**Background**

Owners of private pools want the floor and walls cleaned without a person brushing or vacuuming. We need a corded robotic pool cleaner: the owner puts it in the water, it drives itself about, scrubs, and collects leaves and sand on board. It lives in chlorinated water and sunlight. We plan 60,000 a year. We mould plastics and assemble in house, and have regular suppliers for machined, pressed and cast metal, rubber, foam, textiles, extrusions, motors and electronics.

**Goals**

- Clean the floor of pools up to 10 m long, crossing at 10 m a minute or more, and climb the walls.
- Turn by itself, so that it covers the whole floor.
- Scrub the surface as it passes.
- Filter at least 13 m³ of water an hour.
- Hold at least 3 litres of debris, up to 1 kg wet. The owner empties it without tools and without turning the cleaner over.
- Let its water out when it is lifted from the pool.

**Constraints**

- At most 480 mm long, 440 mm wide and 290 mm high, without the cable.
- At most 7.5 kg dry, without the cable.
- Depth to 5 m (0.5 bar). Electrical parts sealed to IP68.
- Lifted by one hand; the grip must stand 200 N, because the cleaner comes up full of water.
- Supply, already chosen: a shore box giving 24 to 29 V DC and 5 A, with the switch and the timer. The cleaner may draw 110 W in continuous running at 24 V.
- Cable, already chosen: two-core, floating, 9 mm thick, 13.7 m long. Its entry must stand a pull of 100 N.
- A 12 mm test finger must not reach the pump's rotor, even with the debris container out.

The designer's answer:

## What the water and the supply allow

Under water the cleaner weighs almost nothing, so grip has to be made. On a wall it must be pressed on by its own pump. On land it is a flooded box, which is why the grip is rated at 200 N against a dry weight of 6.5 × 9.81 = 64 N.

The supply gives 5 A. A pump motor that gives about 60 W at its shaft takes 3.2 A, which leaves 1.8 A for driving.

## Choices that shape the machine

| Question | Chosen | Alternative | Why it loses |
|---|---|---|---|
| Drive and steering | One gear motor; turns come from trim | A motor for each side | It adds a motor, a driver and another sealed shaft that can leak; two of this motor would also take 3.2 + 2 × 1 = 5.2 A, over the supply's 5 A. Turning with a full load of sand calls for it all the same, with smaller motors: see the verdict |
| Power to the far side | Through the brush | A separate cross shaft | It needs its own bearings and passage, while the brush already spans the machine |
| Running gear | Two tracks | Four wheels | The rear pair needs its own drive train; a track brings the power there |
| Pump | Upright axial rotor | Centrifugal | Its sideways outlet must be turned upward before the jet presses the cleaner down |
| Debris | Basket lifted out from above | Bag under the floor | The owner must turn the cleaner over |

The sealed motor unit stands behind the brush and the basket behind that. Apart from the foam floats, everything else floods.

## Tracks, gears and brush

Each track has 92 teeth at 10.5 mm, on a 40-tooth front wheel and a 22-tooth rear one. It is moulded about 1% short, and that stretch is its only tensioner.

A 12-tooth pinion runs in 50 teeth inside the right front wheel, module 2, at 38 mm centres. At 110 rpm the wheel makes 110 × 12/50 = 26.4 rpm, and the track 26.4 × 420 mm = 11.1 m/min.

The brush has a 12-tooth gear at each end, one in each front wheel. It turns at 110 rpm, so its 39.7 mm radius moves at 0.46 m/s against a travel of 0.18 m/s: it scrubs. Its fins reach 0.6 mm below the running surface. It is sized for 3 N m in a jam: about 0.5 MPa in its 42 mm tube, and about 10 MPa in the 12 mm hexagons that hold its gears.

**Torque.** The motor gives 1.5 N m rated, or 1.5 × 50/12 = 6.3 N m at the wheels before losses. At the band's 66.8 mm radius that is 94 N. Pressed down by at most about 9 N in water, or 14 N with 1 kg of sand, the tracks slip long before that. In a jam the current limit of 1.5 A holds the motor to about 1.5 × 1.5 = 2.3 N m. I size the parts for 3 N m, which puts 3000/12 = 250 N on a tooth.

The pinion's long hub runs in the right side plate, close behind its teeth. The plate therefore takes the tooth load; tilting leaves the shaft about 250 × 10/31 = 80 N, which the ball bearing beside the seals and the gear motor's own shaft carry between them.

## Pump, thrust and grip on a wall

I size for 15 m³/h. The 70 mm rotor has a 15 mm hub, so the water passes at 4.17 × 10⁻³ / 3.67 × 10⁻³ = 1.1 m/s. Its blades climb 12 mm in 100°, a lead of 43 mm. At 2,800 rpm that is 2.0 m/s without slip, which leaves room for losses.

The grille is open over about 3,100 mm², so the jet pushes back with 1000 × (4.17 × 10⁻³)² / 0.0031 = 5.6 N. The cleaner weighs an estimated 3.4 N in water, less 1.6 N when the cable's float is under. Holding on a wall needs a friction coefficient of 1.8/5.6 = 0.32 with the float's help and 0.61 without.

Water enters a 140 × 30 mm slot in the floor, lifts a rubber valve and leaves the basket through about 0.05 m² of mesh, at 0.08 m/s. Rubber strips guide dirt to the slot. A flap at the rear drains the body.

## Turning with one motor

Foam lies on the right and a steel bar on the left. By estimate, the remaining 1.8 N bears 220 mm left of the middle, just outside the left track.

- **Pump on:** with the jet on the centre line the load moves to 1.8 × 220 / 7.4 = 54 mm left. Both tracks bear and the cleaner goes straight.
- **Pump off:** the right track lifts, the left one drives alone, and the cleaner turns.

The controller sets the turn by time.

## Keeping 5 m of water out

At 0.5 bar the case lid carries 0.05 × 108.5 × 188 = 1,020 N, so ribs cross it on both faces. The pressure also pushes the lid onto its O-ring. A 3 mm cord in a 2.3 mm groove is squeezed 23%.

Each shaft has two lip seals with grease between them. The pump motor sits in a close well that gives its heat to the water. Twenty-four vanes below the rotor leave gaps of at most 8.5 mm at their inner edge, and slots in the outlet duct hold their tops. Eighteen with free tops would leave 11.7 mm and could bend apart for a 12 mm finger. Held at both ends, a vane bends 10 × 21³ / (48 × 4000 × 3.2) = 0.15 mm under a 10 N push; with 0.2 mm of play at each top, a gap opens to 8.5 + 2 × 0.35 = 9.2 mm. The water keeps about 4,150 mm² between the vanes, 4% less than with eighteen.

## Pieces at 60,000 a year

This volume pays for moulds almost everywhere.

| Pieces | Material | Process | What it asks of the shape |
|---|---|---|---|
| Chassis, side plates | ABS | Injection moulding | Draft; slides for the chassis's side bosses |
| Skirt, nose, lid, top panel, wheel caps | ASA, for the sun | Injection moulding | Edges that shut on each other lean 3° |
| Motor case and lid, handle, rotor, clamp, brush adapters | PP-GF30, for stiffness | Injection moulding | Ribs instead of thick walls |
| Front wheels, basket, duct, brush holders | PP | Injection moulding | Teeth and ribs drafted 0.6° |
| Filter panels | PP on polyester mesh | Moulded onto die-cut cloth | Flat frame |
| Bushes, gears, discs, rear wheels, lid latch | Acetal | Injection moulding | Drafted bores; water lubricates the bearings |
| Tracks, brush sleeve, strips, flap, valve, grommet | EPDM | Rubber moulding | Plugs and lips that strip out |
| Trim floats, cable float | Closed-cell foam | Moulding | Simple draw |
| Brush tube | PVC | Extruded, sawn | Constant section with three keys |
| Drive shaft | Stainless 316 | Turned, milled, ground | One ground journal |
| Motor plate | Galvanised steel | Stamping | Flat |
| Ballast | Stainless 316 | Sawn, drilled, tapped | Plain bar |
| Control board | FR4 | Two-layer circuit board, soldered | All parts on one face |

**Bought:** both motors, the 6803 bearing, seals, O-ring, sealed connector, board plugs, pins and screws.

## Cable and leads

The cable enters the top panel through a slit grommet. A saddle clamp on the motor unit takes its pull, and a slack loop leads to the sealed plug. Inside, supply, drive and pump have plugs that don't fit each other's sockets. The leads from the lid are long enough to connect with it held aside.

## Assembly and service

1. Build the motor unit, with shafts, seals and board; close it and test it for leaks.
2. Fit strips, flap, ballast, side plates and trim float to the chassis.
3. Lower the motor unit in, screw it down from below, lead the cable's plug through the top panel and the joined skirt and nose, then connect and clamp the cable.
4. Slide the brush in, then fit its holders and gears and the drive pinion.
5. Fit wheels and tracks, then discs, screws and caps.
6. Fit skirt and nose, handle, top panel, basket and lid.

Wheels, tracks and brush come off without opening the sealed case.

## Verdict against the brief

The model doesn't have the second gear motor called for below: it has one, with the brush geared to both tracks.

- **Speed:** 11.1 m/min at rated motor speed against 10, which is met only if the cable's voltage drop stays under about 10%, or 2.4 V; its copper section is still to be checked for that.
- **Pool length:** met only in part. A 10 m length and 5 m of depth are 11.2 m in a straight line, and the cable has 13.7 m; but laid on the water and then down it needs 10 + 5 = 15 m. The shore box, which wiring rules commonly keep 3.5 m from the water, must stand beside the middle of the long side. From there the cable reaches the far corners of a 10 m pool up to √((13.7 − 2)² − 5²) − 3.5 = 7.1 m wide at a depth of 2 m, or 3.6 m wide at 5 m; larger pools need a longer cable.
- **Climbing and turning:** to be tested with little in the basket; missed with a full load of sand. Both rest on a trim of a few newtons. About 0.3 N of sand, weighed in water, brings the load back over the left track and weakens the turn; a heavy load of sand may stop both turning and climbing. The full 1 kg, wet, weighs about 5 N in water: the load then bears 1.8 × 220 / 6.8 = 58 mm left, on both tracks, and a wall asks for a friction coefficient of 6.8/5.6 = 1.2. To turn under such a load, each track must get its own smaller gear motor before the moulds are cut, the two taking no more than the present 1 A together, and the brush must be geared to only one track; that costs a second driver and sealed shaft. Still to be worked out are a motor short enough for two to lie end to end in the case's 188 mm, and a new place for the board, whose plugs stand where the left shaft would run. Climbing with that load stays open: it needs a stronger jet, or the buyer's answer to the question below. With no encoder, the turn's angle is only approximate.
- **Scrubbing:** met in speed and contact; the cleaning itself is to be tested.
- **Flow, 13 m³/h:** to be tested. The hood's seams are unsealed, so some water bypasses the inlet; how much is to be worked out from their open area.
- **Debris:** met for volume, about 3.3 litres against 3, and for emptying from above, by hand. The 1 kg load is to be tested, as are the panels' thin ribs when the mesh is blocked.
- **Draining:** eight rear windows, 3,800 mm² in all; the time is to be tested.
- **Size:** met, 432 × 396 × 262 mm against 480 × 440 × 290.
- **Mass:** 6.5 kg by estimate; to be weighed.
- **Chlorine and sun:** not shown. The chassis, side plates, handle, wheels and latch see the sun without being ASA, and need UV-stabilised grades. Chlorine can attack acetal and the NBR seals; their life in pool water is to be proved by ageing, or their material changed.
- **Depth and IP68:** to be tested. The lid's corners are the weak spot: the ring's squeeze there is an estimated 16% new and 11% aged. A screw nearer each corner must raise it before release.
- **Grip 200 N, cable 100 N:** to be tested by pulling.
- **Power:** not yet shown. The motors' rated currents give (3.2 + 1) × 24 = 101 W against 110 W, but the torque that the rotor asks of the pump motor must still be calculated. At 29 V an unregulated pump would take about 3.2 × (29/24)² = 4.7 A, too much beside the drive's 1 A: the controller must hold it to 24 V by pulsing its transistor. The driving current is limited to 1.5 A in all, because a limit of 2 A would let a jam draw 5.2 A and the shore box gives only 5 A. A jam draws 3.2 + 1.5 = 4.7 A until the controller stops the drive, which leaves 0.3 A for the board and for a pump that draws more than rated.
- **Test finger:** met at the grille, with 8.4 mm slots, and at the vanes, whose gaps of 8.5 mm open to no more than 9.2 mm under a 10 N push.

Is it acceptable that a cleaner full of sand stays on the floor until its basket is emptied?

design.py (build123d, millimetres) builds the pieces and their assembly, and ends with product, the parts list, where each made piece names the folder of its shop programs. Its other words: bodies: what moves as one, the first standing still; joins: how the copies of a body hold; joints: a tree, each at 0 in the pose drawn; after: joints that move first; holds_by: the pair that keeps a setting, or hand, or load; stops: copies that meet at the end of a range; couples: gears, screws, belts and cables; rolls: how it runs on the floor; cables: drawn only; order: each copy with the way it comes from, and how far; show: about six seconds of the product at work; comes_out: pulls right out; along: threaded on before the wire is fixed; limbs: a latch, tab or flap that bends as part of its piece; yearly: how many are made in a year; spec: the ratings, loads, sizes and flows of such a product; drives: what moves each axis; tools: tool points with their payload. Part 1 of 4:

FILE: design.py
"""Corded robotic pool cleaner: two tracks, one brush, an axial pump and a top-loading basket.

It runs on z = 0, forward is +x, and the front axle lies at x = 0.
"""
import functools
import math
from bisect import bisect
from itertools import accumulate

from build123d import *


RIGHT, LEFT = -1, 1
SIDES = (RIGHT, LEFT)
FAR = 400  # beyond every face of the cleaner

# Moulding
DRAFT, RIB_DRAFT, SHUT_OFF = 1, 0.6, 3  # SHUT_OFF: the lean of an edge along which one half of the mould slides shut on the other
WALL = 2.5
CORNER_R, ROOT_R = 1.5, 0.8  # inside corners between walls, and at the roots of ribs and bosses

# Thread-forming screws in their bosses
SCREW_D, SCREW_L, LONG_SCREW_L, PILOT, CLEAR, BOSS_D = 4.2, 16, 22, 3.4, 4.6, 8.6
SMALL_D, SMALL_L, SMALL_PILOT, SMALL_CLEAR, SMALL_BOSS = 3.5, 13, 2.8, 3.9, 7.6
BOARD_SCREW_D, BOARD_SCREW_L, BOARD_PILOT = 2.9, 9.5, 2.3
WELL_D = 9.6  # room for a screw's head
PIN_D, PIN_RIDGES, PIN_HEAD, LID_PIN_L, BASKET_PIN_L = 4, 4.25, (7, 2.4), 12, 10  # grooved hinge pins ISO 8746
PIN_FIT, PIN_RUN = 4, 4.5  # their tight and their running hole
PLUG_D, PLUG_HEAD, PLUG_TIP = 4, 5.4, 4  # pull-through plugs of the rubber pieces

# Track
PITCH, TRACK_TEETH, FRONT_TEETH, REAR_TEETH = 10.5, 92, 40, 22
STRETCH = 2.4  # the track is moulded short, by this much at each wheel, and its stretch of 1% tensions it
TRACK_W, BAND = 37.5, 3
TREAD_H, TREAD_ROOT, TREAD_TIP = 4, 8, 3
TOOTH_ROOT, TOOTH_TIP, TOOTH_TALL, TOOTH_LOW, TALL_W = 4.8, 3.4, 8.5, 4.5, 10
FRONT_R, REAR_R = (n * PITCH / math.tau for n in (FRONT_TEETH, REAR_TEETH))  # to the middle of the band
RUNS = TRACK_TEETH * PITCH - math.pi * (FRONT_R + REAR_R)
SPAN = (RUNS + math.sqrt(RUNS**2 - 8 * (FRONT_R - REAR_R) ** 2)) / 4  # axle to axle
SLOPE = math.degrees(math.asin((FRONT_R - REAR_R) / SPAN))
FRONT_AXLE = (0, FRONT_R + BAND / 2 + TREAD_H)
REAR_AXLE = (-SPAN * math.cos(math.radians(SLOPE)), REAR_R + BAND / 2 + TREAD_H)

# Wheels; heights count outward from their inner face at WHEEL_Y
WHEEL_Y, WHEEL_W, WHEEL_WALL, COG_T = 154, 38, 3, 3.4
FRONT_RIM, REAR_RIM = FRONT_R - BAND / 2, REAR_R - BAND / 2
FRONT_DRUM, REAR_DRUM = FRONT_RIM - TOOTH_TALL - 0.4, REAR_RIM - TOOTH_TALL - 0.4
GUIDE_Z = TRACK_W - TALL_W - 0.5  # the ring that the tall teeth run against
FRONT_WEB, FRONT_HUB, REAR_HUB = 21, 30, 26
SPOKES, WINDOW_R, WINDOW_AT, WINDOW_OUT = 4, 18, 44, 48
STUB_D, BUSH_D, RUN, SEAT = 25, 30, 0.25, 0.1  # RUN: play of a water-lubricated bearing; SEAT: of a piece on its pilot
BUSH_FLANGE, BUSH_T, END_PLAY = 38, 2.2, 0.3
CRUSH_PLAY, CRUSH_RIBS, CRUSH_W, CRUSH_GRIP = 0.5, 12, 1.2, 0.1  # crush ribs centre a wheel's bush on its stub, and the drive's bearing in its seat
LUG_W, DISC_D, DISC_T, PEG_D, PEG_AT = 4, 36, 3, 3, 7.2
CAP_T, CAP_DOME, CAP_RIM = 2.5, 6, 60
GATE_R, GATE_ANGLE, GATE_ROOM = FRONT_DRUM - WHEEL_WALL / 2, 45, (6, 0.8)  # the front wheel is fed at the end of a spoke, and the cap leaves the vestige this room
REAR_COGS_Z, DISH_R, REAR_FLANGE, REAR_CAP_Z, REAR_CAP_R, REAR_HOOK_R = 8, 26, 3, 35, 23, 21.4
HOOK_W, HOOK_T, BARB, BARB_LEDGE, BARB_L, BARB_RAMP = 10, 1.8, 0.7, 0.4, 3.5, 35  # BARB_RAMP lets a cap be prised off

# Gears: the pinion and both brush gears run in teeth inside the front wheels
MODULE, PINION_TEETH, RING_TEETH, SHIFT, BACKLASH, GEAR_W = 2, 12, 50, 0.4, 0.35, 16
CENTRES = MODULE * (RING_TEETH - PINION_TEETH) / 2
DRIVE_ANGLE, BRUSH_ANGLE = 130, -61
DRIVE, BRUSH = ((CENTRES * math.cos(math.radians(a)), FRONT_AXLE[1] + CENTRES * math.sin(math.radians(a))) for a in (DRIVE_ANGLE, BRUSH_ANGLE))
JOURNAL_D, HEX_AF, HEX_L = 18, 11, 13

# Brush
BRUSH_R, BRUSH_HALF, FIN_ROWS, FINS, FIN_ROOT, FIN_TIP, FIN_GAP = 39.7, 124, 16, 18, 2.6, 1.4, 1.2
TUBE_D, TUBE_WALL, TUBE_HALF, SLEEVE_T, SLEEVE_GRIP = 42, 2.5, 125.5, 3, 0.5
KEYS, KEY_W, KEY_H, SPIGOT_L, ADAPTER_FLANGE = 3, 3, 2, 20, 3
FLOOD_HOLES, FLOOD_D, FLOOD_R = 6, 5, 13  # the tube floods and drains through its adapters
BRUSH_BUSH_D, HOLDER_D, HOLDER_H, HOLDER_EARS, EAR_Z, BUSH_KEY = 23, 28, 20, 24, 14, 3

# Side plates; heights count outward from their inner face at PLATE_Y
PLATE_Y, PLATE_H, PLATE_WALL, CHEEK_R, TAIL_R = 131.5, 20.5, 3, 64, 33
VENT_X, VENT_Z, VENTS, VENT_PITCH, VENT_L, VENT_W = -262, 48, 5, 10, 24, 4
PLATE_SCREWS, PLATE_PILOTS = {(14, 112): 14, (-45, 52): 14, (-47, 90): 14, (-286, 42): 5}, 2  # place and boss height, all behind the wheels; the first locates the plate, and the second clocks it in a slot
PLATE_SLOT = 0.8  # the play of the other screws, and of the pegs, toward the first
PLATE_PEGS, PEG_PLAY = [(-238, 30), (-238, 72)], 0.5  # in blind sockets; they take the rear wheel's load
CHEEK_RIBS, CHEEK_RIB_T, CHEEK_RIB_H = (2, 36, 70.5, 100, 130, 159.5, 204, 238), 2.5, 19  # from the front stub to the rim, behind the wheel

# Chassis
FLOOR_Z, TUB_WALL, TUB_HALF, TUB_FRONT, TUB_REAR, TUB_CORNERS, TUB_EDGE, REAR_LEAN = 18, 2.8, 130, 33, -290, (35, 22), 7, 4
RIM_Z = 172
RIM = [(80, 146), (3, 146), (-13, 155), (-56, RIM_Z), (-360, RIM_Z)]
ARCH_R = BRUSH_R + 1.8
NOSE_RIBS, NOSE_RIB_PITCH = 23, 8
INLET_X, INLET_L, INLET_W, INLET_Z = -206, 140, 30, 42
DRAINS, DRAIN_PITCH, DRAIN_W, DRAIN_Z, DRAIN_H = 8, 21, 16, 46, 30
FLAP_L, FLAP_H, FLAP_T, FLAP_PLUGS, FLAP_PLUG_PITCH, FLAP_Z = 176, 50, 2, 4, 48, 70
STRIP_AT, STRIP_ANGLE, STRIP_L, STRIP_W, STRIP_H, STRIP_PLUGS, STRIP_BLADES = (-143, 97), 11, 168, 11, 15, (-64, 0, 64), 8
FOOT_X, FOOT_Y, FOOT_Z, FOOT_D, FOOT_SOCKET, TOWER_D = (-98, -46), 72, 62, 9, 3, 17  # four towers carry the motor unit
FEET = [(x, s * FOOT_Y) for s in SIDES for x in FOOT_X]
FOOT_PILOT, FOOT_CLOCK, FOOT_PLAY = FEET[1], FEET[3], 1.4  # the foot by the drive shaft locates the unit, the one across from it clocks it in a slot, and the rear two stand free
PILLAR_D, PILLAR_Z = 15, 176  # two pillars carry the handle
# Trim and steering. The cleaner weighs 3.4 N in water and the cable's float lifts 1.6 N of that. The ballast lies on the left and the floats on the right,
# so that the rest bears just outside the left track. While the pump runs, its jet (5.6 N) holds both tracks down and the cleaner goes straight.
# When the pump stops, the right track lifts, the left one drives alone, and the cleaner turns for as long as the controller waits
FLOAT_X, FLOAT_Y, FLOAT_H = (-138, -29), (-122, -37), 45
BALLAST_AT, BALLAST_W, BALLAST_H, BALLAST_L, BALLAST_HOLES = (-195, 112), 20, 10, 110, 80

# Hood. Rows: height, front, rear, half width, fullness of the front and of the rear corners
HOOD = [
    (30, 51.5, -320, 154, 5.5, 7),
    (125, 45, -316, 152, 5.5, 7),
    (160, 41, -313, 150, 5.5, 7),
    (182, 32, -308, 148, 5.5, 7),
    (203, 18, -299, 143, 5.5, 7),
    (222, 0, -286, 134, 5.5, 7),
    (238, -25, -275, 123, 5.5, 7),
    (249, -54, -266, 109, 5, 6),
    (256, -92, -254, 88, 4, 5),
    (260, -130, -238, 58, 3, 3),
    (261.5, -162, -215, 26, 2.2, 2.2),
]
GAP, SEAM_GAP, LAP = 0.5, 0.2, 0.4  # upright seams, the seam over the skirt, and the play of a wall inside the hood
SEAM = [(80, 92), (34.5, 92), (32, 138), (-4, 146), (-24, 165), (-63, 181), (-116, 194), (-159, 204), (-239, 189), (-292, 198), (-360, 198)]
HEM = [(80, 170), (-22, 158), (-87, 146), (-146, 131), (-166, 131), (-283, 161), (-360, 166)]
SKIRT_TIP = -26
LID_SEAM = [(-116, 194), (-89, 256)]
PANEL_EDGE = [(30, 84, 183), (25, 103, 188), (12, 114, 202), (-24, 118, 226), (-47, 113, 239), (-76, 104, 248), (-130, 86, 256)]
PANEL_APEX = (-90, 0, 110)  # the panel's seat is a cone toward this point
PANEL_FRONT, PANEL_REAR, TONGUE = 13, -124, [(-124, 72), (-88, 94)]
SCOOP_HALF, SCOOP_REAR, SCOOP_CORNER, SCOOP_EDGE = 85, -29.5, 12, 3
SCOOP = [(80, 140), (36, 155), (0, 161.5), (-60, 182)]
HANDLE_X, HANDLE_W, HANDLE_Z, GRIP_HALF = 8.5, 15, 192, 82  # the bar lies along the top panel's edge, with 30 mm for the fingers under it and behind it
HANDLE_Y, HANDLE_T, HANDLE_R, HANDLE_WALL, SHELF_T = 103, 4.5, 4, 3, 3  # its ends clamp two shelves of the nose to the chassis's pillars
GROOVE_X, GROOVE_HALF, PANEL_GROOVE = -21, 100, (4, 1)  # the groove across the top panel: width and depth
CLIP_Y, CLIP_W, CLIP_T, CLIP_BITE, CLIP_LEDGE, CLIP_Z = 73, 12, 2.2, 1.1, 2.5, HANDLE_Z + HANDLE_R  # the top panel clips behind the handle
OUTLET_D, GRILLE_SLOTS, GRILLE_PITCH, GRILLE_BAR, COLLAR_Z, OUTLET_LIP = 72, 7, 10.5, 2.1, 226, 2
GRILLE_FOOT = [(-120, 251), (-32, 237)]  # lower edge of the bars
CABLE_AT, CABLE_WELL_D, CABLE_WELL_Z = (-78, 66), 35, 232
PANEL_SCREWS, PANEL_SCREW_Z = [(-112, s * 60) for s in SIDES], 224
NOSE_SCREWS, NOSE_SCREW_Z = [(x, s * 123) for x in (-50, -92) for s in SIDES], 206
SKIRT_SCREWS, SKIRT_SCREW_Z = [(x, s * 134.5) for x in (-134, -246) for s in SIDES], 184.5
BAY_REAR, BAY_HALF, WELL_X, WELL_HALF, WELL_NOTCH = -103, 111, (-262, -143), 104, (-276, 84)  # openings in the skirt's deck
HINGE, HINGE_R, HINGE_Y, HINGE_T, EYE_T, LID_RANGE, HEEL, HEEL_Y = (-311, 198), 5, 40, 4, 3.6, 100, 12, 14
LATCH_X, LATCH_W, LATCH_T, LATCH_EARS, LATCH_Z, LATCH_TOP, LATCH_BITE = -131, 25, 3, 18, 204, 259.5, 2
DECK_RIB_AT, DECK_RIB_T, DECK_RIB_HALF, DECK_RIB_H = (-140, 0, 198), 1.8, 122, 20  # it hangs under the deck behind the latch, and keeps that from tipping off the lid; air escapes round its ends
POCKET_X, POCKET_HALF, POCKET_Z = -164, 22, 243  # finger pocket of the lid, in which the latch lies flush
LIP_X, LIP_Z = -178, 258.5  # the pocket runs on under the lid's skin, by which two fingers lift it
AIR_X, AIR_Y, AIR_L, AIR_W = -198, 8, 12, 4  # two slots in the lid's crown let the air out of the basket
LATCH_BARB = POCKET_Z + 0.4

# Motor unit
CASE_X, CASE_HALF, CASE_CORNER, CASE_WALL, CASE_Z, CASE_TOP = (-111, -2.5), 94, 12, 3, 78, 128
FLANGE_W, FLANGE_T, CASE_SCREW_OUT = 9.5, 5, 12.5
CORD, GROOVE_W, GROOVE_D, GROOVE_AT = 3, 4, 2.3, 5  # O-ring 190 x 3 in a face groove
CASE_SCREWS = [(x, y) for x in (CASE_X[0] - CASE_SCREW_OUT, CASE_X[1] + CASE_SCREW_OUT) for y in (-75, -25, 25, 75)]
CASE_SCREWS += [(sum(CASE_X) / 2, s * (CASE_HALF + CASE_SCREW_OUT)) for s in SIDES]
PUMP_X, PUMP_D, PUMP_L, PUMP_Z, PUMP_FLANGE, PUMP_SHAFT, PUMP_FLAT, PUMP_PILOT = -76, 60, 88, 124, 2.5, 8, 7, 22
PUMP_WELL_D, PUMP_WELL_Z = 62.5, 27  # the well lies close round the motor and takes its heat to the water
PUMP_POSTS = [(a * 24, b * 41) for a in SIDES for b in SIDES]
SEALS, SEAL_GRIP = 2, 0.15  # each shaft runs in two seals, with grease between them; their seat is this tight at its mouth
PUMP_SEAL_D, PUMP_SEAL_W, DRIVE_SEAL_D, DRIVE_SEAL_W = 22, 7, 28, 5  # shaft seals 8 x 22 x 7 and 17 x 28 x 5
BEARING_D, BEARING_W, BEARING_RINGS, BEARING_SHOULDER, BEARING_Y = 26, 5, (19.9, 20.4), 23, 95.5  # ball bearing 6803 behind the drive's seals
DRIVE_SEAL_Y = BEARING_Y + BEARING_W + 0.5
DRIVE_BOSS_D, DRIVE_BOSS_Y = 33.6, DRIVE_SEAL_Y + SEALS * DRIVE_SEAL_W + 0.5
IMPELLER_D, IMPELLER_Z, IMPELLER_H, IMPELLER_HUB, BLADES, BLADE_SWEEP, BLADE_RISE, BLADE_T = 70, 158, 17, 15, 3, 100, 12, 2.4
DUCT_D, DUCT_Z, DUCT_TOP, VANES, VANE_R, VANE_T, VANE_GRIP = 73.5, 152, 232, 24, (39, 44), 2.2, 1  # VANE_GRIP: how deep the vanes' tops stand in the duct's slots
GEARBOX_D, GEARBOX_L, CAN_L, MOTOR_SHAFT, MOTOR_E = 36, 39.5, 57, 8, 20  # planetary gear motor 36 mm
MOTOR_PILOT, MOTOR_PILOT_H, MOTOR_PCD, MOTOR_TAP, MOTOR_TAP_L, TERMINAL_AT = 22, 2.5, 28, 3, 7, 12
MOTOR_Y, MOTOR_PLATE, MOTOR_PLATE_T, MOTOR_PLATE_R, MOTOR_PLATE_HOLE = 71, 40, 2, 3, 3.4
SHAFT_Y, SHAFT_D, SHAFT_BODY, SHAFT_END_D, SHAFT_END, SHAFT_FLAT = 74.5, 17, 40, 12, 12, 10
SHAFT_L, SHAFT_FLAT_AT, SHAFT_CHAMFER, SHAFT_LEAD = SHAFT_BODY + SHAFT_END, SHAFT_BODY + 0.5, 0.5, (1.1, 2.6)  # SHAFT_LEAD: the cone that opens the seal
SOCKET_L, CROSS_PIN_AT, CROSS_PIN_D, CROSS_PIN_L = 17.5, 8, 3, 16  # coiled spring pin ISO 8750
M4, M4_PITCH, M4_L, M4_DEEP, M4_RUN_OUT, M4_DRILL = 4, 0.7, 10, 10, 3, 3.3
LOCKNUT_AF, ENTRY_WALL = 22, 2  # the connector's nut, and the wall that it and the grommet take
GROMMET_HOLE, GROMMET_D, GROMMET_LIP, GROMMET_H = 26, 31, 28, 8  # the plug passes through the grommet's hole
CLAMP_AT, CLAMP_EARS, CLAMP_L, CLAMP_T, CLAMP_BITE = (-56, 85, 144), 12, 14, 3, 1  # the saddle clamp that takes the cable's pull
MOUNT_D, MOUNT_FLAT, MOUNT_L, MOUNT_NUT_T, COUPLING_D, COUPLING_Z, CONNECTOR_D, CONNECTOR_H, CUP_AT, CUP_Z = 17, 15.6, 6.5, 4, 20, (3.5, 13), 25, 60, 2.5, -11
LID_RIBS, LID_RIB_T, CROSS_RIB_X = (-49.5, 49.5), 2.6, -40  # against the water pressure at a depth of 5 m, as are the next
TOP_RIBS, TOP_RIB_X, TOP_RIB_H = (-76, -49.5, -22, 0, 22, 49.5), -24, 9
FLOOR_RIBS, FLOOR_RIB_Z = (-72, -42, -14, 14, 42, 72), 66
BOARD_AT, BOARD_L, BOARD_W, BOARD_T, BOARD_HOLE, BOARD_R = (-57, 63, 91), 96, 54, 1.6, 3.2, 3
BOARD_HOLES = [(a * 43, b * 22) for a in SIDES for b in SIDES]
SOCKETS = {"supply": (27.5, 17), "drive": (30, -10), "pump": (-20, -10)}  # on the board; no plug mates with another's socket
SOCKET_PITCH = {"supply": 7.92, "drive": 3, "pump": 3.96}  # JST VH with its middle way left out, Molex Micro-Fit 3.0, and JST VH
VH_HOLE, VH_BASE, VH_PLUG_H = 1.7, 3.2, 13
MICRO_HOLE, MICRO_PEGS, MICRO_PEG_D, MICRO_BASE, MICRO_H, MICRO_PLUG_H = 1.02, [(s * 4.5, -1.96) for s in SIDES], 1.27, 3.6, 9.9, 14
TOP_FLOAT_AT, TOP_FLOAT, FLOAT_PEGS, FLOAT_PEG_D, FLOAT_PEG_H = (-68, -76), (66, 58, 88), (-18, 18), 5, 28  # it puts the centre of buoyancy above that of mass
SACHET_AT, SACHET, SACHET_WALL_H = (-105.4, -57.5), (9, 44, 34), 22

# Basket; its pieces count from the middle of the inlet
BASKET_L, BASKET_W, BASKET_CORNER, BASKET_Z, LEDGE_Z, BASKET_TOP, LEDGE = 192, 110, 6, 33, 200, 215, 7
PANE_Z, PANE_H, LONG_PANE, SHORT_PANE, PANE_LAP, PANE_T, PANE_RIB, MESH_T = 130, 120, 164, 82, 4, 2.4, 2.5, 0.5
PANE_PLAY, PANE_BITE, PANE_LIP, PANE_BARB_W = 0.2, 0.6, 1, 14  # four barbs keep a panel in its window
BAIL_T, BAIL_REACH, BAIL_R, BAIL_WEB, PIN_BOSS = 3.2, 58, 5, 12, 3
BAIL_Z = LEDGE_Z + BAIL_R
DOOR_HINGE, DOOR_R, DOOR_HEEL, DOOR_RANGE, DOOR_Z, DOOR_EAR = (-59, 38), 4.5, 7, 120, 32.8, (91.2, 94.2)
CATCH_W, CATCH_T, CATCH_X, CATCH_Z, CATCH_TOP, CATCH_BITE, CATCH_TAB, CATCH_RANGE = 30, 1.6, 54, 59, 70, 2, 3.4, 6
VALVE_L, VALVE_X, VALVE_T, VALVE_PLUG_X, VALVE_PLUGS, VALVE_RANGE = 148, (-30, 19), 1.5, -25, (-55, 0, 55), 60

# Floating cable
CABLE_D, EGG_D, EGG_L, EGG_AT, EGG_TILT = 9, 76, 150, (350, 66, 366), 6
EGG_END, EGG_WALL, EGG_NECK, EGG_PEG_Y, EGG_PEG_D = 11, 5, 12, 28, 5  # two hollow halves that flood, so that only their wall lifts
EGG_GRIP, EGG_FLOOD = 1, (5, 7.5)  # the necks are this much under the cable, and have a channel of this width and height


def lean(length, angle=RIB_DRAFT):
    """How far a drafted face leans in over a length."""
    return abs(length) * math.tan(math.radians(angle))


def turned(*outline):
    """A solid of revolution about Z from its (radius, height) outline."""
    with BuildPart() as body:
        with BuildSketch(Plane.XZ):
            Polygon(*outline, align=None)
        revolve(axis=Axis.Z)
    return body.part


def post(x, y, z0, z1, d, draft=RIB_DRAFT):
    """A round post or hole, d across at z0, that narrows toward z1."""
    return turned((0, z0), (d / 2, z0), (d / 2 - lean(z1 - z0, draft), z1), (0, z1)).moved(Pos(x, y))


def hole(x, y, z0, z1, d):
    """A plain upright pin hole."""
    return post(x, y, z0, z1, d, 0)


def pilot(x, y, z0, z1, d):
    """The drafted hole of a thread-forming screw, with its mouth at z0 and d across at half its depth."""
    return post(x, y, z0, z1, d + lean(z1 - z0))


def cross_hole(x, z, y0, y1, d, draft=0):
    """A hole or post along Y, d across at y0."""
    return post(0, 0, y0, y1, d, draft).moved(Location((x, 0, z), (-90, 0, 0)))


def block(x0, x1, y0, y1, z0, z1, r=0, draft=0):
    """A block with corner radius r that has its sizes at z0 and narrows toward z1."""
    with BuildPart() as body:
        with BuildSketch(Plane(((x0 + x1) / 2, (y0 + y1) / 2, z0), (1, 0, 0), (0, 0, z1 - z0))):
            RectangleRounded(abs(x1 - x0), abs(y1 - y0), r) if r else Rectangle(abs(x1 - x0), abs(y1 - y0))
        extrude(amount=abs(z1 - z0), taper=draft)
    return body.part


def across(outline, y0=-FAR, y1=FAR):
    """An (x, z) outline drawn out along Y."""
    with BuildPart() as body:
        with BuildSketch(Plane.XZ.offset(-y0)):
            Polygon(*outline, align=None)
        extrude(amount=y0 - y1)
    return body.part


def under(line, lift=0, level=-FAR, bend=120):
    """All that lies between an (x, z) line, raised by lift, and a level. The line's corners are rounded to bend, where that fits."""
    points = [Vector(x, z + lift) for x, z in line]
    radii = [min(bend, 0.45 * min((b - a).length, (c - b).length) / math.tan(math.radians((b - a).get_angle(c - b)) / 2)) for a, b, c in zip(points, points[1:], points[2:])]
    with BuildPart() as body:
        with BuildSketch(Plane.XZ):
            with BuildLine():
                FilletPolyline(*points, radius=radii)
                Polyline(points[-1], (points[-1].X, level), (points[0].X, level), points[0])
            make_face()
        extrude(amount=FAR, both=True)
    return body.part


def corners(solid, hollow=True):
    normals, found = {}, ShapeList()
    for face in solid.faces():
        for edge in face.edges():
            normal = face.normal_at(edge @ 0.5)
            if edge in normals and normals[edge].cross(normal).dot(edge % 0.5) * (1 if hollow else -1) > 0.2:
                found.append(edge)
            normals[edge] = normal
    return found


def between(z0, z1):
    """Picks the edges that lie wholly between two heights."""
    return lambda edge: all(z0 < (edge @ t).Z < z1 for t in (0, 0.5, 1))


def coring(room, r, *bosses):
    """A hollow that is open downward, with the bosses that hang in it; its roof's corners are rounded to r."""
    with BuildPart() as hollow:
        add(room)
        add(bosses, mode=Mode.SUBTRACT)
        fillet(hollow.edges().group_by(Axis.Z)[-1], r)
    return hollow.part


def outboard(side, axle, y, turn=0):
    """The place of a piece on an axle, its Z pointing outward on that side and its X turned up from forward."""
    return Plane((axle[0], side * y, axle[1]), (math.cos(math.radians(turn)), 0, math.sin(math.radians(turn))), (0, side, 0)).location


def polar(r, angle):
    return r * math.cos(angle), r * math.sin(angle)


# Running gear


def on_track(tooth):
    """The place of a tooth on the band's middle line, with X pointing outward. Tooth 0 lies ahead of the front axle."""
    way = 1 if tooth <= TRACK_TEETH / 2 else -1
    run, wrap, straight = min(tooth, TRACK_TEETH - tooth) * PITCH, math.radians(90 + SLOPE), SPAN * math.cos(math.radians(SLOPE))
    if run <= FRONT_R * wrap:
        angle = run / FRONT_R
        at = Vector(polar(FRONT_R, angle))
    elif run <= FRONT_R * wrap + straight:
        angle = wrap
        at = Vector(polar(FRONT_R, wrap)) + Vector(polar(run - FRONT_R * wrap, wrap + math.pi / 2))
    else:
        angle = wrap + (run - FRONT_R * wrap - straight) / REAR_R
        at = Vector(-SPAN, 0) + Vector(polar(REAR_R, angle))
    slack = STRETCH * (2 * min(max((run - FRONT_R * wrap) / straight, 0), 1) - 1)
    return Location((at.X + slack, way * at.Y, 0), way * math.degrees(angle))


def loop_outline(front, rear, short=0):
    """Two circles, each that far short of its axle, and their tangents; X runs from the rear axle to the front one."""
    span = SPAN - 2 * short
    wrap = math.pi / 2 + math.asin((front - rear) / span)
    (a, b), (c, d) = polar(front, wrap), polar(rear, wrap)
    with BuildSketch() as outline:
        with BuildLine():
            ThreePointArc((a, -b), (front, 0), (a, b))
            Line((a, b), (c - span, d))
            ThreePointArc((c - span, d), (-span - rear, 0), (c - span, -d))
            Line((c - span, -d), (a, -b))
        make_face()
    return outline.sketch.moved(Pos(-short, 0))


def track_section(tooth_h):
    tip = TOOTH_ROOT - (TOOTH_ROOT - TOOTH_TIP) * tooth_h / TOOTH_TALL
    with BuildSketch() as section:
        add(loop_outline(FRONT_R + BAND / 2, REAR_R + BAND / 2, STRETCH))
        add(loop_outline(FRONT_RIM, REAR_RIM, STRETCH), mode=Mode.SUBTRACT)
        with Locations(*[on_track(k) for k in range(TRACK_TEETH)]):
            Polygon((-1, -TOOTH_ROOT / 2), (-1, TOOTH_ROOT / 2), (-BAND / 2 - tooth_h, tip / 2), (-BAND / 2 - tooth_h, -tip / 2), align=None)
        with Locations(*[on_track(k) for k in range(0, TRACK_TEETH, 2)]):
            Polygon((1, TREAD_ROOT / 2), (1, -TREAD_ROOT / 2), (BAND / 2 + TREAD_H, -TREAD_TIP / 2), (BAND / 2 + TREAD_H, TREAD_TIP / 2), align=None)
    return section.sketch


def make_track():
    with BuildPart() as track:
        extrude(track_section(TOOTH_LOW), TRACK_W - TALL_W)
        extrude(track_section(TOOTH_TALL).moved(Pos(Z=TRACK_W - TALL_W)), TALL_W)  # the teeth are taller along the outer edge
    return track.part


def gear_outline(teeth, addendum, dedendum, fat, shrink):
    """Involute teeth of 20 degrees, the first on +X. fat widens each tooth; shrink moves the whole outline inward."""
    pitch_r, pressure = MODULE * teeth / 2, math.radians(20)
    base = pitch_r * math.cos(pressure)
    tip, root = pitch_r + MODULE * (SHIFT + addendum) - shrink, pitch_r + MODULE * (SHIFT - dedendum) - shrink
    involute = lambda r: math.tan(math.acos(base / r)) - math.acos(base / r)
    thick = MODULE * (math.pi / 2 + 2 * SHIFT * math.tan(pressure)) + fat - 2 * shrink / math.cos(pressure)
    half = lambda r: thick / 2 / pitch_r + involute(pitch_r) - involute(max(r, base))
    start = max(root, base)
    flank = (start, (start + tip) / 2, tip)
    with BuildSketch() as outline:
        with BuildLine():
            for k in range(teeth):
                at, step = math.tau * k / teeth, math.tau / teeth
                for way in SIDES:
                    ThreePointArc(*[polar(r, at + way * half(r)) for r in flank])
                    if root < start:
                        Line(polar(root, at + way * half(root)), polar(start, at + way * half(start)))
                Line(polar(tip, at - half(tip)), polar(tip, at + half(tip)))
                Line(polar(root, at + half(root)), polar(root, at + step - half(root)))
        make_face()
    return outline.sketch


@functools.cache
def gear_teeth(teeth, addendum, dedendum, fat, width):
    """A drafted gear blank that narrows from z = 0 to its width."""
    with BuildPart() as blank:
        extrude(gear_outline(teeth, addendum, dedendum, fat, 0), width, taper=RIB_DRAFT)
    return blank.part


def cog_ribs(count, drum, rim, z0, z1):
    """The ribs that a track's teeth lie between, from z0 toward z1."""
    rib = block(drum - 1.5, rim - 0.05, -COG_T / 2, COG_T / 2, z0, z1, draft=RIB_DRAFT)
    return [rib.rotate(Axis.Z, 360 * (k + 0.5) / count) for k in range(count)]


def make_front_wheel():
    bore, web_top, inside = (BUSH_D + RUN) / 2, FRONT_WEB + WHEEL_WALL, FRONT_DRUM - WHEEL_WALL
    hub, guide = bore + WHEEL_WALL, FRONT_RIM - TOOTH_LOW - 0.4
    with BuildPart() as wheel:
        add(turned((0, 0), (FRONT_DRUM - lean(GUIDE_Z), 0), (FRONT_DRUM, GUIDE_Z - 2), (guide, GUIDE_Z - 2), (guide, GUIDE_Z), (FRONT_DRUM, GUIDE_Z),
                   (FRONT_DRUM - lean(WHEEL_W - GUIDE_Z), WHEEL_W), (inside, WHEEL_W), (inside - lean(WHEEL_W - web_top), web_top), (0, web_top)))
        add(gear_teeth(RING_TEETH, 1.2, 0.85, BACKLASH / 2, FRONT_WEB), mode=Mode.SUBTRACT)
        add(turned((0, 0), (hub - lean(FRONT_WEB), 0), (hub, FRONT_WEB), (hub, web_top), (hub - lean(FRONT_HUB - web_top), FRONT_HUB), (0, FRONT_HUB)))
        add(cog_ribs(FRONT_TEETH, FRONT_DRUM, FRONT_RIM, GUIDE_Z, 0) + cog_ribs(FRONT_TEETH, FRONT_DRUM, FRONT_RIM, GUIDE_Z, WHEEL_W))
        with PolarLocations(0, SPOKES, 45):
            add(block(hub - 1, inside + 1, -1, 1, web_top, FRONT_HUB - 1, draft=DRAFT))
        with BuildSketch(Plane.XY.offset(FRONT_WEB)):
            with PolarLocations(WINDOW_AT, SPOKES):
                Circle(WINDOW_R)
            Circle(WINDOW_OUT, mode=Mode.INTERSECT)
        extrude(amount=WHEEL_WALL, mode=Mode.SUBTRACT)
        add(running_bore(2 * bore, FRONT_HUB), mode=Mode.SUBTRACT)
    return wheel.part


def running_bore(d, length, lead=0.6):
    """A drafted bore, d across at its chamfered mouth on z = 0."""
    return turned((0, 0), (d / 2 + lead, 0), (d / 2 - lean(lead), lead), (d / 2 - lean(length), length), (0, length))


def slot_place(at, toward):
    """The place of a slot that points at a pilot."""
    return Location((*at, 0), math.degrees(math.atan2(toward[1] - at[1], toward[0] - at[0])))


def slot(d, play, z0, z1, draft=0):
    """A slot along X that is d wide at z0."""
    with BuildPart() as body:
        with BuildSketch(Plane((0, 0, z0), (1, 0, 0), (0, 0, z1 - z0))):
            SlotCenterToCenter(play, d) if play else Circle(d / 2)
        extrude(amount=abs(z1 - z0), taper=draft)
    return body.part


def socket(d, play, depth, lead=0.6):
    """A drafted socket for a boss, with its chamfered mouth on z = 0; with play, it is a slot along X."""
    with BuildPart() as body:
        add([slot(d, play, 0, depth, RIB_DRAFT), slot(d + 2 * lead, play, 0, 2 * lead, 45)])
    return body.part


def make_rear_wheel():
    bore, web, inside, top = (STUB_D + RUN) / 2, REAR_HUB - WHEEL_WALL, REAR_DRUM - WHEEL_WALL + 0.2, WHEEL_W + REAR_FLANGE
    hub = bore + WHEEL_WALL
    with BuildPart() as wheel:
        add(turned((0, 0), (hub - lean(web), 0), (hub, web), (inside - lean(web), web), (inside, REAR_COGS_Z), (REAR_DRUM - lean(WHEEL_W), REAR_COGS_Z), (REAR_DRUM, WHEEL_W),
                   (REAR_RIM, WHEEL_W), (REAR_RIM, top - 1.2), (REAR_RIM - 1.2, top), (DISH_R, top), (inside, WHEEL_W), (inside - lean(WHEEL_W - REAR_HUB), REAR_HUB), (0, REAR_HUB)))
        fillet(corners(wheel.part).filter_by(between(web - 0.1, REAR_HUB + 0.1)), CORNER_R)
        add(cog_ribs(REAR_TEETH, REAR_DRUM, REAR_RIM, WHEEL_W, REAR_COGS_Z))
        with BuildSketch(Plane.XY.offset(web)):  # slots for the cap's hooks
            Circle(REAR_HOOK_R)
            Circle(REAR_HOOK_R - HOOK_T - 2 * BARB, mode=Mode.SUBTRACT)
            Rectangle(FAR, HOOK_W + 0.6, mode=Mode.INTERSECT)
        extrude(amount=WHEEL_WALL, mode=Mode.SUBTRACT)
        add(running_bore(2 * bore, REAR_HUB), mode=Mode.SUBTRACT)
    return wheel.part


def cap_hooks(r, catch, root):
    """Two hooks that hang from z = root and catch, at z = catch, behind an edge of radius r."""
    out, tip, crest = r - 0.1, catch - BARB_L, catch - lean(BARB - BARB_LEDGE, BARB_RAMP)
    with BuildPart() as hooks:
        add(turned((out, root), (out, catch), (r + BARB_LEDGE, catch), (r + BARB, crest), (r + BARB - 0.1, crest - 0.5), (out - 0.3, tip), (out - HOOK_T + 0.2, tip), (out - HOOK_T - lean(root - tip), root)))
        add(block(-FAR, FAR, -HOOK_W / 2, HOOK_W / 2, root, tip, draft=RIB_DRAFT), mode=Mode.INTERSECT)
    return hooks.part


def make_front_cap():
    flat, spigot = WINDOW_OUT - 4, FRONT_DRUM - WHEEL_WALL - 0.3
    with BuildPart() as pads:  # they centre the cap in the wheel
        add(turned((spigot - 1.6, 0), (spigot, 0), (spigot - 0.1, -2.2), (spigot - 0.6, -3), (spigot - 1.5, -3)))
        add(block(-2 * HOOK_W, 2 * HOOK_W, -FAR, FAR, 0, -3, draft=DRAFT), mode=Mode.INTERSECT)
    with BuildPart() as cap:
        with BuildSketch(Plane.XZ):
            with BuildLine():
                Polyline((flat, 0), (FRONT_RIM, 0), (FRONT_RIM, 1.4), (FRONT_RIM - 2, 3.2), (CAP_RIM + 1, 3.2), (CAP_RIM, 2.2))
                TangentArc((0, CAP_DOME), (CAP_RIM, 2.2), tangent=(1, 0))
                Line((0, CAP_DOME), (0, CAP_DOME - CAP_T))
                TangentArc((0, CAP_DOME - CAP_T), (flat - 3, 1.6), tangent=(1, 0))
                Line((flat - 3, 1.6), (flat, 0))
            make_face()
        revolve(axis=Axis.Z)
        add([cap_hooks(WINDOW_OUT, FRONT_WEB - WHEEL_W - 0.1, 0), pads.part])
        with PolarLocations(GATE_R, SPOKES, GATE_ANGLE):  # whichever windows the hooks go into
            add(post(0, 0, 0, GATE_ROOM[1], GATE_ROOM[0], 30), mode=Mode.SUBTRACT)
    return cap.part


def make_rear_cap():
    seat = REAR_HUB - REAR_CAP_Z
    with BuildPart() as cap:
        add(turned((0, 0), (REAR_CAP_R, 0), (REAR_CAP_R, CAP_T - 0.8), (REAR_CAP_R - 0.8, CAP_T), (9, CAP_T), (8, CAP_T + 0.6), (0, CAP_T + 0.6)))
        add(cap_hooks(REAR_HOOK_R, seat - WHEEL_WALL - 0.1, 0))
        for side in SIDES:  # feet that stand on the wheel's web
            add(block(-4, 4, side * 19.5, side * 21.5, 0, seat, draft=DRAFT))
    return cap.part


def crush_ribs(d, mouth, end, draft=RIB_DRAFT):
    """They stand in a bore along Z and grip a round that is d across at the mouth."""
    root, crest, lead = (d + CRUSH_PLAY) / 2 + 0.3, (d - CRUSH_GRIP) / 2, math.copysign(1.5, end - mouth)
    with BuildPart() as ribs:
        with PolarLocations(d / 2, CRUSH_RIBS):
            add(block(-2, 2, -CRUSH_W / 2, CRUSH_W / 2, end, mouth, draft=RIB_DRAFT))
        add(turned((root, mouth), (root, end), (crest - lean(end - mouth, draft), end), (crest - lean(lead, draft), mouth + lead)), mode=Mode.INTERSECT)
    return ribs.solids()


def make_wheel_bush():
    """Its Z counts from the wheel's inner face."""
    foot, top = -END_PLAY - BUSH_T, FRONT_HUB + END_PLAY
    bore, outside = (STUB_D + CRUSH_PLAY) / 2, BUSH_D / 2 - lean(top)
    with BuildPart() as bush:
        add(turned((bore + 0.5, foot), (BUSH_FLANGE / 2, foot), (BUSH_FLANGE / 2, -END_PLAY), (BUSH_D / 2, -END_PLAY), (outside, top - 0.5), (outside - 0.5, top),
                   (bore - lean(top - foot), top), (bore, foot + 0.5)))
        add(crush_ribs(STUB_D, foot, top))
        add(block(BUSH_D / 2 + 1, BUSH_FLANGE, -LUG_W / 2 - 0.1, LUG_W / 2 + 0.1, foot, 0), mode=Mode.SUBTRACT)  # notch for the stub's lug
    return bush.part


def make_retaining_disc():
    with BuildPart() as disc:
        add(turned((CLEAR / 2, 0), (DISC_D / 2, 0), (DISC_D / 2, DISC_T - 0.8), (DISC_D / 2 - 0.8, DISC_T), (CLEAR / 2, DISC_T)))
        add(post(PEG_AT, 0, 0, -2.5, PEG_D, 3))
    return disc.part


def flatted(d, flat, z0, z1, draft=0):
    """A round with one flat on +X, flat across from its back."""
    with BuildPart() as body:
        with BuildSketch(Plane((0, 0, z0), (1, 0, 0), (0, 0, z1 - z0))):
            Circle(d / 2)
            with Locations((flat, 0)):
                Rectangle(d, d, mode=Mode.SUBTRACT)
        extrude(amount=abs(z1 - z0), taper=draft)
    return body.part


def hexagon(af, z0, z1, draft=0):
    with BuildPart() as body:
        with BuildSketch(Plane.XY.offset(z0)):
            RegularPolygon(af / 2, 6, major_radius=False)
        extrude(amount=z1 - z0, taper=draft)
    return body.part


def make_drive_pinion():
    seat = SHAFT_Y + SHAFT_L - WHEEL_Y
    foot = seat - SHAFT_END + 0.5
    with BuildPart() as pinion:
        add(gear_teeth(PINION_TEETH, 0.9, 1.2, -BACKLASH / 2, GEAR_W))
        add(post(0, 0, 0, foot, JOURNAL_D + 1))
        add(post(0, 0, GEAR_W, seat + 3, 13.6), mode=Mode.SUBTRACT)
        add(flatted(SHAFT_END_D + 0.3, SHAFT_FLAT + 0.3, foot, seat, RIB_DRAFT), mode=Mode.SUBTRACT)
        add(hole(0, 0, seat, seat + 3, CLEAR), mode=Mode.SUBTRACT)
    return pinion.part


def make_brush_gear():
    with BuildPart() as gear:
        add(gear_teeth(PINION_TEETH, 0.9, 1.2, -BACKLASH / 2, GEAR_W))
        add(hexagon(HEX_AF + 1.25, 0, HEX_L, RIB_DRAFT), mode=Mode.SUBTRACT)
        add(hole(0, 0, HEX_L, GEAR_W, CLEAR), mode=Mode.SUBTRACT)
    return gear.part


# Brush


def make_brush_sleeve():
    core, pitch = TUBE_D / 2 + SLEEVE_T, (2 * BRUSH_HALF + FIN_GAP) / FINS
    with BuildPart() as sleeve:
        with BuildSketch(Plane.XY.offset(-BRUSH_HALF)):
            Circle(core)
            with PolarLocations(0, FIN_ROWS):
                Polygon((core - 1, -FIN_ROOT / 2), (BRUSH_R, -FIN_TIP / 2), (BRUSH_R, FIN_TIP / 2), (core - 1, FIN_ROOT / 2), align=None)
            Circle(TUBE_D / 2 - SLEEVE_GRIP, mode=Mode.SUBTRACT)
        extrude(amount=2 * BRUSH_HALF)
        with BuildSketch(*[Plane.XY.offset(k * pitch - BRUSH_HALF - FIN_GAP) for k in range(1, FINS)]):
            Circle(BRUSH_R + 1)
            Circle(core + 4, mode=Mode.SUBTRACT)
        extrude(amount=FIN_GAP, mode=Mode.SUBTRACT)
    return sleeve.part


def make_brush_tube():
    bore = TUBE_D / 2 - TUBE_WALL
    with BuildPart() as tube:
        with BuildSketch():
            Circle(TUBE_D / 2)
            Circle(bore, mode=Mode.SUBTRACT)
            with PolarLocations(bore, KEYS):
                Rectangle(2 * KEY_H, KEY_W)
        extrude(amount=TUBE_HALF, both=True)
    return tube.part


def make_brush_adapter():
    """Its Z counts from the tube's end."""
    spigot, shoulder, journal = TUBE_D / 2 - TUBE_WALL + 0.03, WHEEL_Y - TUBE_HALF, JOURNAL_D / 2
    tip, neck = spigot - lean(SPIGOT_L), journal - lean(shoulder - ADAPTER_FLANGE)
    with BuildPart() as adapter:
        add(turned((0, shoulder - 3), (neck - WALL, shoulder - 3), (journal - WALL, 0), (spigot - WALL - lean(SPIGOT_L), 0), (spigot - WALL, -SPIGOT_L), (tip - 0.8, -SPIGOT_L),
                   (tip, 0.8 - SPIGOT_L), (spigot, -3), (spigot, 0), (TUBE_D / 2 + 2, 0), (TUBE_D / 2 + 2, ADAPTER_FLANGE), (journal, ADAPTER_FLANGE), (neck, shoulder - 0.5), (neck - 0.5, shoulder), (0, shoulder)))
        with PolarLocations(spigot, KEYS):  # slots for the tube's keys; they run on through the flange and let the last air out
            add(block(-4, 1.5, -KEY_W / 2 - 0.3, KEY_W / 2 + 0.3, -SPIGOT_L, ADAPTER_FLANGE, draft=RIB_DRAFT), mode=Mode.SUBTRACT)
        with PolarLocations(FLOOD_R, FLOOD_HOLES, 180 / FLOOD_HOLES):
            add(hole(0, 0, 0, ADAPTER_FLANGE, FLOOD_D), mode=Mode.SUBTRACT)
        add(hexagon(HEX_AF + 1, shoulder, shoulder + HEX_L, RIB_DRAFT))
        add(pilot(0, 0, shoulder + HEX_L, shoulder - 3, PILOT), mode=Mode.SUBTRACT)
    return adapter.part


def make_brush_bush():
    """Its Z counts from the side plate's inner face."""
    bore, outside = (JOURNAL_D + RUN) / 2, BRUSH_BUSH_D / 2 - lean(HOLDER_H)
    with BuildPart() as bush:
        add(turned((bore + 0.5, -WALL), (HOLDER_D / 2, -WALL), (HOLDER_D / 2, 0), (BRUSH_BUSH_D / 2, 0), (outside, HOLDER_H - 0.5), (outside - 0.5, HOLDER_H),
                   (bore - lean(HOLDER_H + WALL), HOLDER_H), (bore, 0.5 - WALL)))
        add(block(-HOLDER_D, -BRUSH_BUSH_D / 2 - 0.1, -BUSH_KEY / 2 - 0.2, BUSH_KEY / 2 + 0.2, -WALL, 0), mode=Mode.SUBTRACT)  # notch for the holder's key
    return bush.part


def make_brush_holder():
    """Its Z counts from the side plate's inner face, and X points away from the front axle."""
    top, tower = PLATE_WALL + WALL, BOSS_D + 0.4 + 2 * WALL
    with BuildPart() as holder:
        with BuildSketch(Plane.XY.offset(PLATE_WALL)):
            SlotCenterToCenter(2 * HOLDER_EARS, tower + 3, rotation=90)
            Circle(HOLDER_D / 2 + 3)
            Rectangle(CHEEK_R - CENTRES - 8, HOLDER_D + 6, align=(Align.MIN, Align.CENTER))
        extrude(amount=WALL)
        add(post(0, 0, PLATE_WALL, 0, HOLDER_D - SEAT))
        add(block(0.3 - HOLDER_D / 2, -BRUSH_BUSH_D / 2 - 0.45, -BUSH_KEY / 2, BUSH_KEY / 2, 0, 0.4 - WALL))  # keeps the bush from turning
        add(post(0, 0, top, HOLDER_H, HOLDER_D))
        add([post(0, s * HOLDER_EARS, top, EAR_Z + WALL, tower) for s in SIDES])
        add([post(0, s * HOLDER_EARS, PLATE_WALL, EAR_Z, BOSS_D + 0.4) for s in SIDES], mode=Mode.SUBTRACT)
        add([hole(0, s * HOLDER_EARS, EAR_Z, EAR_Z + WALL, CLEAR) for s in SIDES], mode=Mode.SUBTRACT)
        add(running_bore(BRUSH_BUSH_D - 0.04, HOLDER_H, 0.4), mode=Mode.SUBTRACT)
    return holder.part


# Chassis


def tub_side(z):
    """Half the chassis's outer width at a height."""
    return TUB_HALF + lean(z - FLOOR_Z)


HOLDER_SCREWS = [(BRUSH[0] + x, BRUSH[1] + z) for x, z in (polar(s * HOLDER_EARS, math.radians(BRUSH_ANGLE + 90)) for s in SIDES)]
PLATE_PILOT = next(iter(PLATE_SCREWS))
TAIL_SCREWS = [at for at in PLATE_SCREWS if at[0] < -CHEEK_R]
FRONT_STUB = (WHEEL_Y - PLATE_Y - END_PLAY - BUSH_T, WHEEL_Y - PLATE_Y + FRONT_HUB + END_PLAY)  # shoulder and end
REAR_STUB = (WHEEL_Y - PLATE_Y - END_PLAY, WHEEL_Y - PLATE_Y + REAR_HUB + END_PLAY)


def plate_outline(inset):
    return loop_outline(CHEEK_R - inset, TAIL_R - inset).moved(Location((*FRONT_AXLE, 0), SLOPE))

def side_plate(driven):
    """The right side plate, with X forward, Y up and Z outward."""
    rib = block(BUSH_FLANGE / 2 - 1, CHEEK_R - 1.5, -CHEEK_RIB_T / 2, CHEEK_RIB_T / 2, PLATE_WALL, CHEEK_RIB_H, draft=RIB_DRAFT)
    with BuildPart() as clear:  # all under the plate's face but its cheek, bosses and rib
        add(block(-FAR, FAR, -FAR, FAR, 0, PLATE_H - PLATE_WALL))
        add(post(*FRONT_AXLE, PLATE_H, 0, 2 * CHEEK_R + 0.8, DRAFT), mode=Mode.SUBTRACT)
        add([post(x, z, PLATE_H, 0, WELL_D + 2 * WALL + 0.4) for x, z in TAIL_SCREWS] + [post(x, z, PLATE_H, 0, BOSS_D + 2 * WALL) for x, z in PLATE_PEGS], mode=Mode.SUBTRACT)
        add(block(VENT_X - VENT_L / 2 - 6, VENT_X - VENT_L / 2 - 3.8, 0, 100, PLATE_H, 0, draft=RIB_DRAFT), mode=Mode.SUBTRACT)  # a rib behind the vents
        fillet(clear.edges().group_by(Axis.Z)[-1], ROOT_R)
    with BuildPart() as hollow:
        extrude(plate_outline(PLATE_WALL), PLATE_H - PLATE_WALL, taper=DRAFT)
        fillet(hollow.edges().group_by(Axis.Z)[-1], CORNER_R)
        add(clear.part, mode=Mode.INTERSECT)
    with BuildPart() as plate:
        extrude(plate_outline(0), PLATE_H, taper=DRAFT)
        add(post(*FRONT_AXLE, PLATE_H, PLATE_WALL, 2 * (CHEEK_R - PLATE_WALL + 0.3), DRAFT), mode=Mode.SUBTRACT)
        add(post(*FRONT_AXLE, PLATE_WALL, FRONT_STUB[0], BUSH_FLANGE + 1))
        with Locations(FRONT_AXLE):
            add([rib.rotate(Axis.Z, angle) for angle in CHEEK_RIBS])
        add([post(x, z, PLATE_WALL, CHEEK_RIB_H + 0.5, WELL_D + 2 * WALL) for x, z in PLATE_SCREWS if (x, z) not in TAIL_SCREWS])
        if driven:  # bearing of the pinion's hub
            add(post(*DRIVE, PLATE_WALL, PLATE_H, JOURNAL_D + 7.5))
        fillet(corners(plate.part).filter_by(lambda edge: edge.center().Z < CHEEK_RIB_H - 1), ROOT_R)
        add(hollow.part, mode=Mode.SUBTRACT)
        add(block(BUSH_D / 2 + 1.2, BUSH_FLANGE / 2, FRONT_AXLE[1] - LUG_W / 2, FRONT_AXLE[1] + LUG_W / 2, FRONT_STUB[0], FRONT_STUB[0] + BUSH_T - 0.3))
        add(post(*REAR_AXLE, PLATE_H, REAR_STUB[0], STUB_D + 2 * PLATE_WALL))
        add(coring(post(*FRONT_AXLE, 0, FRONT_STUB[0] - PLATE_WALL, BUSH_FLANGE + 1 - 2 * PLATE_WALL), CORNER_R), mode=Mode.SUBTRACT)
        for (x, z), (shoulder, end) in ((FRONT_AXLE, FRONT_STUB), (REAR_AXLE, REAR_STUB)):
            tip = STUB_D / 2 - lean(end - shoulder)
            with Locations((x, z)):
                add(turned((0, shoulder), (STUB_D / 2, shoulder), (tip, end - 0.6), (tip - 0.6, end), (0, end)))
            fillet(plate.edges(Select.LAST).filter_by(GeomType.CIRCLE).filter_by(between(shoulder - 0.1, shoulder + 0.1)).sort_by(SortBy.RADIUS)[0], ROOT_R)
            add(coring(post(x, z, shoulder - 6, end - PLATE_WALL, STUB_D - 2 * WALL + 0.2), ROOT_R, post(x, z, end - PLATE_WALL, end - 15, BOSS_D)), mode=Mode.SUBTRACT)
            add([pilot(x, z, end, end - 15, PILOT), hole(x + PEG_AT, z, end - PLATE_WALL, end, PEG_D + 0.2)], mode=Mode.SUBTRACT)
        add([post(x, z, PLATE_WALL, EAR_Z, BOSS_D) for x, z in HOLDER_SCREWS])
        add([pilot(x, z, EAR_Z, 0, PILOT) for x, z in HOLDER_SCREWS], mode=Mode.SUBTRACT)
        for k, (at, boss) in enumerate(PLATE_SCREWS.items()):  # a socket for the chassis's boss, and over it a well for the screw's head
            play = PLATE_SLOT if k else 0
            with Locations(slot_place(at, PLATE_PILOT)):
                add(socket(BOSS_D + SEAT, play, boss) if k < PLATE_PILOTS else socket(BOSS_D + 1, 0, boss), mode=Mode.SUBTRACT)
                add([slot(CLEAR, play, boss, boss + WALL), post(0, 0, PLATE_H, boss + WALL, WELL_D, DRAFT)], mode=Mode.SUBTRACT)
        with Locations(*[slot_place(at, PLATE_PILOT) for at in PLATE_PEGS]):
            add(socket(BOSS_D + PEG_PLAY, PLATE_SLOT, PLATE_H - PLATE_WALL), mode=Mode.SUBTRACT)
        with BuildSketch(Plane.XY.offset(PLATE_H)):  # the brush slides in along this slot
            with Locations(Location((*BRUSH, 0), BRUSH_ANGLE)):
                SlotCenterPoint((CENTRES / 2, 0), (0, 0), HOLDER_D + 2 * lean(PLATE_H - PLATE_WALL))
        extrude(amount=-PLATE_H, taper=RIB_DRAFT, mode=Mode.SUBTRACT)
        with BuildSketch(Plane.XY.offset(PLATE_H)):
            with Locations((VENT_X, VENT_Z)), GridLocations(1, VENT_PITCH, 1, VENTS):
                SlotOverall(VENT_L, VENT_W)
        extrude(amount=-PLATE_WALL, mode=Mode.SUBTRACT)
        if driven:
            add(running_bore(JOURNAL_D + 1 + RUN, PLATE_H).moved(Location((*DRIVE, PLATE_H), (180, 0, 0))), mode=Mode.SUBTRACT)
    return plate.part


def make_right_side_plate():
    return side_plate(True)


def make_left_side_plate():
    with BuildPart() as plate:
        add(side_plate(False))
        mirror(about=Plane.XZ, mode=Mode.REPLACE)
    return plate.part


@functools.cache
def tub_body(inset):
    """The chassis's tub with its arch over the brush, less a skin of that thickness."""
    with BuildPart() as arch:
        with BuildSketch(Plane.XZ):
            with Locations(BRUSH):
                r = ARCH_R + inset
                with BuildLine():
                    back, top = polar(r, math.radians(177)), polar(r, math.radians(91))
                    Polyline(back, (back[0] - lean(50, 3), back[1] - 50), (60, back[1] - 50), (60, top[1] + lean(60 - top[0], 1)), top)
                    RadiusArc(back, top, r)
                make_face()
        extrude(amount=FAR, both=True)
    low, high = FLOOR_Z + inset, RIM_Z + 5
    with BuildPart() as body:
        add(across([*[(TUB_FRONT + lean(z - FLOOR_Z) - inset, z) for z in (low, high)], *[(rear_wall(z) + inset, z) for z in (high, low)]]))
        with BuildSketch(Plane.YZ):
            Polygon(*[(tub_side(z) - inset, z) for z in (low, high)], *[(inset - tub_side(z), z) for z in (high, low)], align=None)
        extrude(amount=FAR, both=True, mode=Mode.INTERSECT)
        for end, r in zip((-1, 0), TUB_CORNERS):
            fillet(body.edges().filter_by(lambda edge: abs((edge % 0.5).Z) > 0.9).group_by(Axis.X)[end], r - inset)
        fillet(body.edges().group_by(Axis.Z)[0], TUB_EDGE - inset)
        add(arch.part.moved(Pos(BRUSH[0], 0, BRUSH[1])), mode=Mode.SUBTRACT)
    return body.part


def strip_place(side):
    """A suction strip under the floor, its Z pointing down."""
    return Location((STRIP_AT[0], side * STRIP_AT[1], FLOOR_Z), side * STRIP_ANGLE) * Rot(180, 0, 0)


def rear_wall(z):
    return TUB_REAR - lean(z - FLOOR_Z, REAR_LEAN)


def tub_edge(x, z):
    """Half the chassis's outer width at a place, which may lie on a corner."""
    front, rear = TUB_CORNERS
    past, r = max((x + front - TUB_FRONT - lean(z - FLOOR_Z), front), (rear_wall(z) + rear - x, rear), (0, front))
    return tub_side(z) - r + math.sqrt(r**2 - past**2)


def drain_openings(reach):
    """Windows and plug holes of the rear wall, drawn out that far behind it."""
    with BuildPart() as openings:
        with BuildSketch(Plane.YZ.offset(TUB_REAR + TUB_WALL + 0.5)):
            with Locations((0, DRAIN_Z)), GridLocations(DRAIN_PITCH, 1, DRAINS, 1):
                RectangleRounded(DRAIN_W, DRAIN_H, 2)
            with Locations((0, FLAP_Z)), GridLocations(FLAP_PLUG_PITCH, 1, FLAP_PLUGS, 1):
                Circle(PLUG_D / 2 + 0.1)
        extrude(amount=-reach)
    return openings.solids()


def pinion_hole():
    return cross_hole(*DRIVE, RIGHT * (TUB_HALF - TUB_WALL - 0.5), RIGHT * (TUB_HALF + 3), JOURNAL_D + 2)


def pillar(side, inset):
    """A hollow pillar under an end of the handle, from the arch up, less a skin of that thickness."""
    foot = BRUSH[1] + ARCH_R - 10
    return post(HANDLE_X, side * HANDLE_Y, foot, PILLAR_Z - inset, PILLAR_D + 2 * lean(PILLAR_Z - foot) - 2 * inset)


def inlet(grow, z0, z1):
    return block(INLET_X - INLET_W / 2 - grow, INLET_X + INLET_W / 2 + grow, -INLET_L / 2 - grow, INLET_L / 2 + grow, z0, z1, 3 + grow, DRAFT)
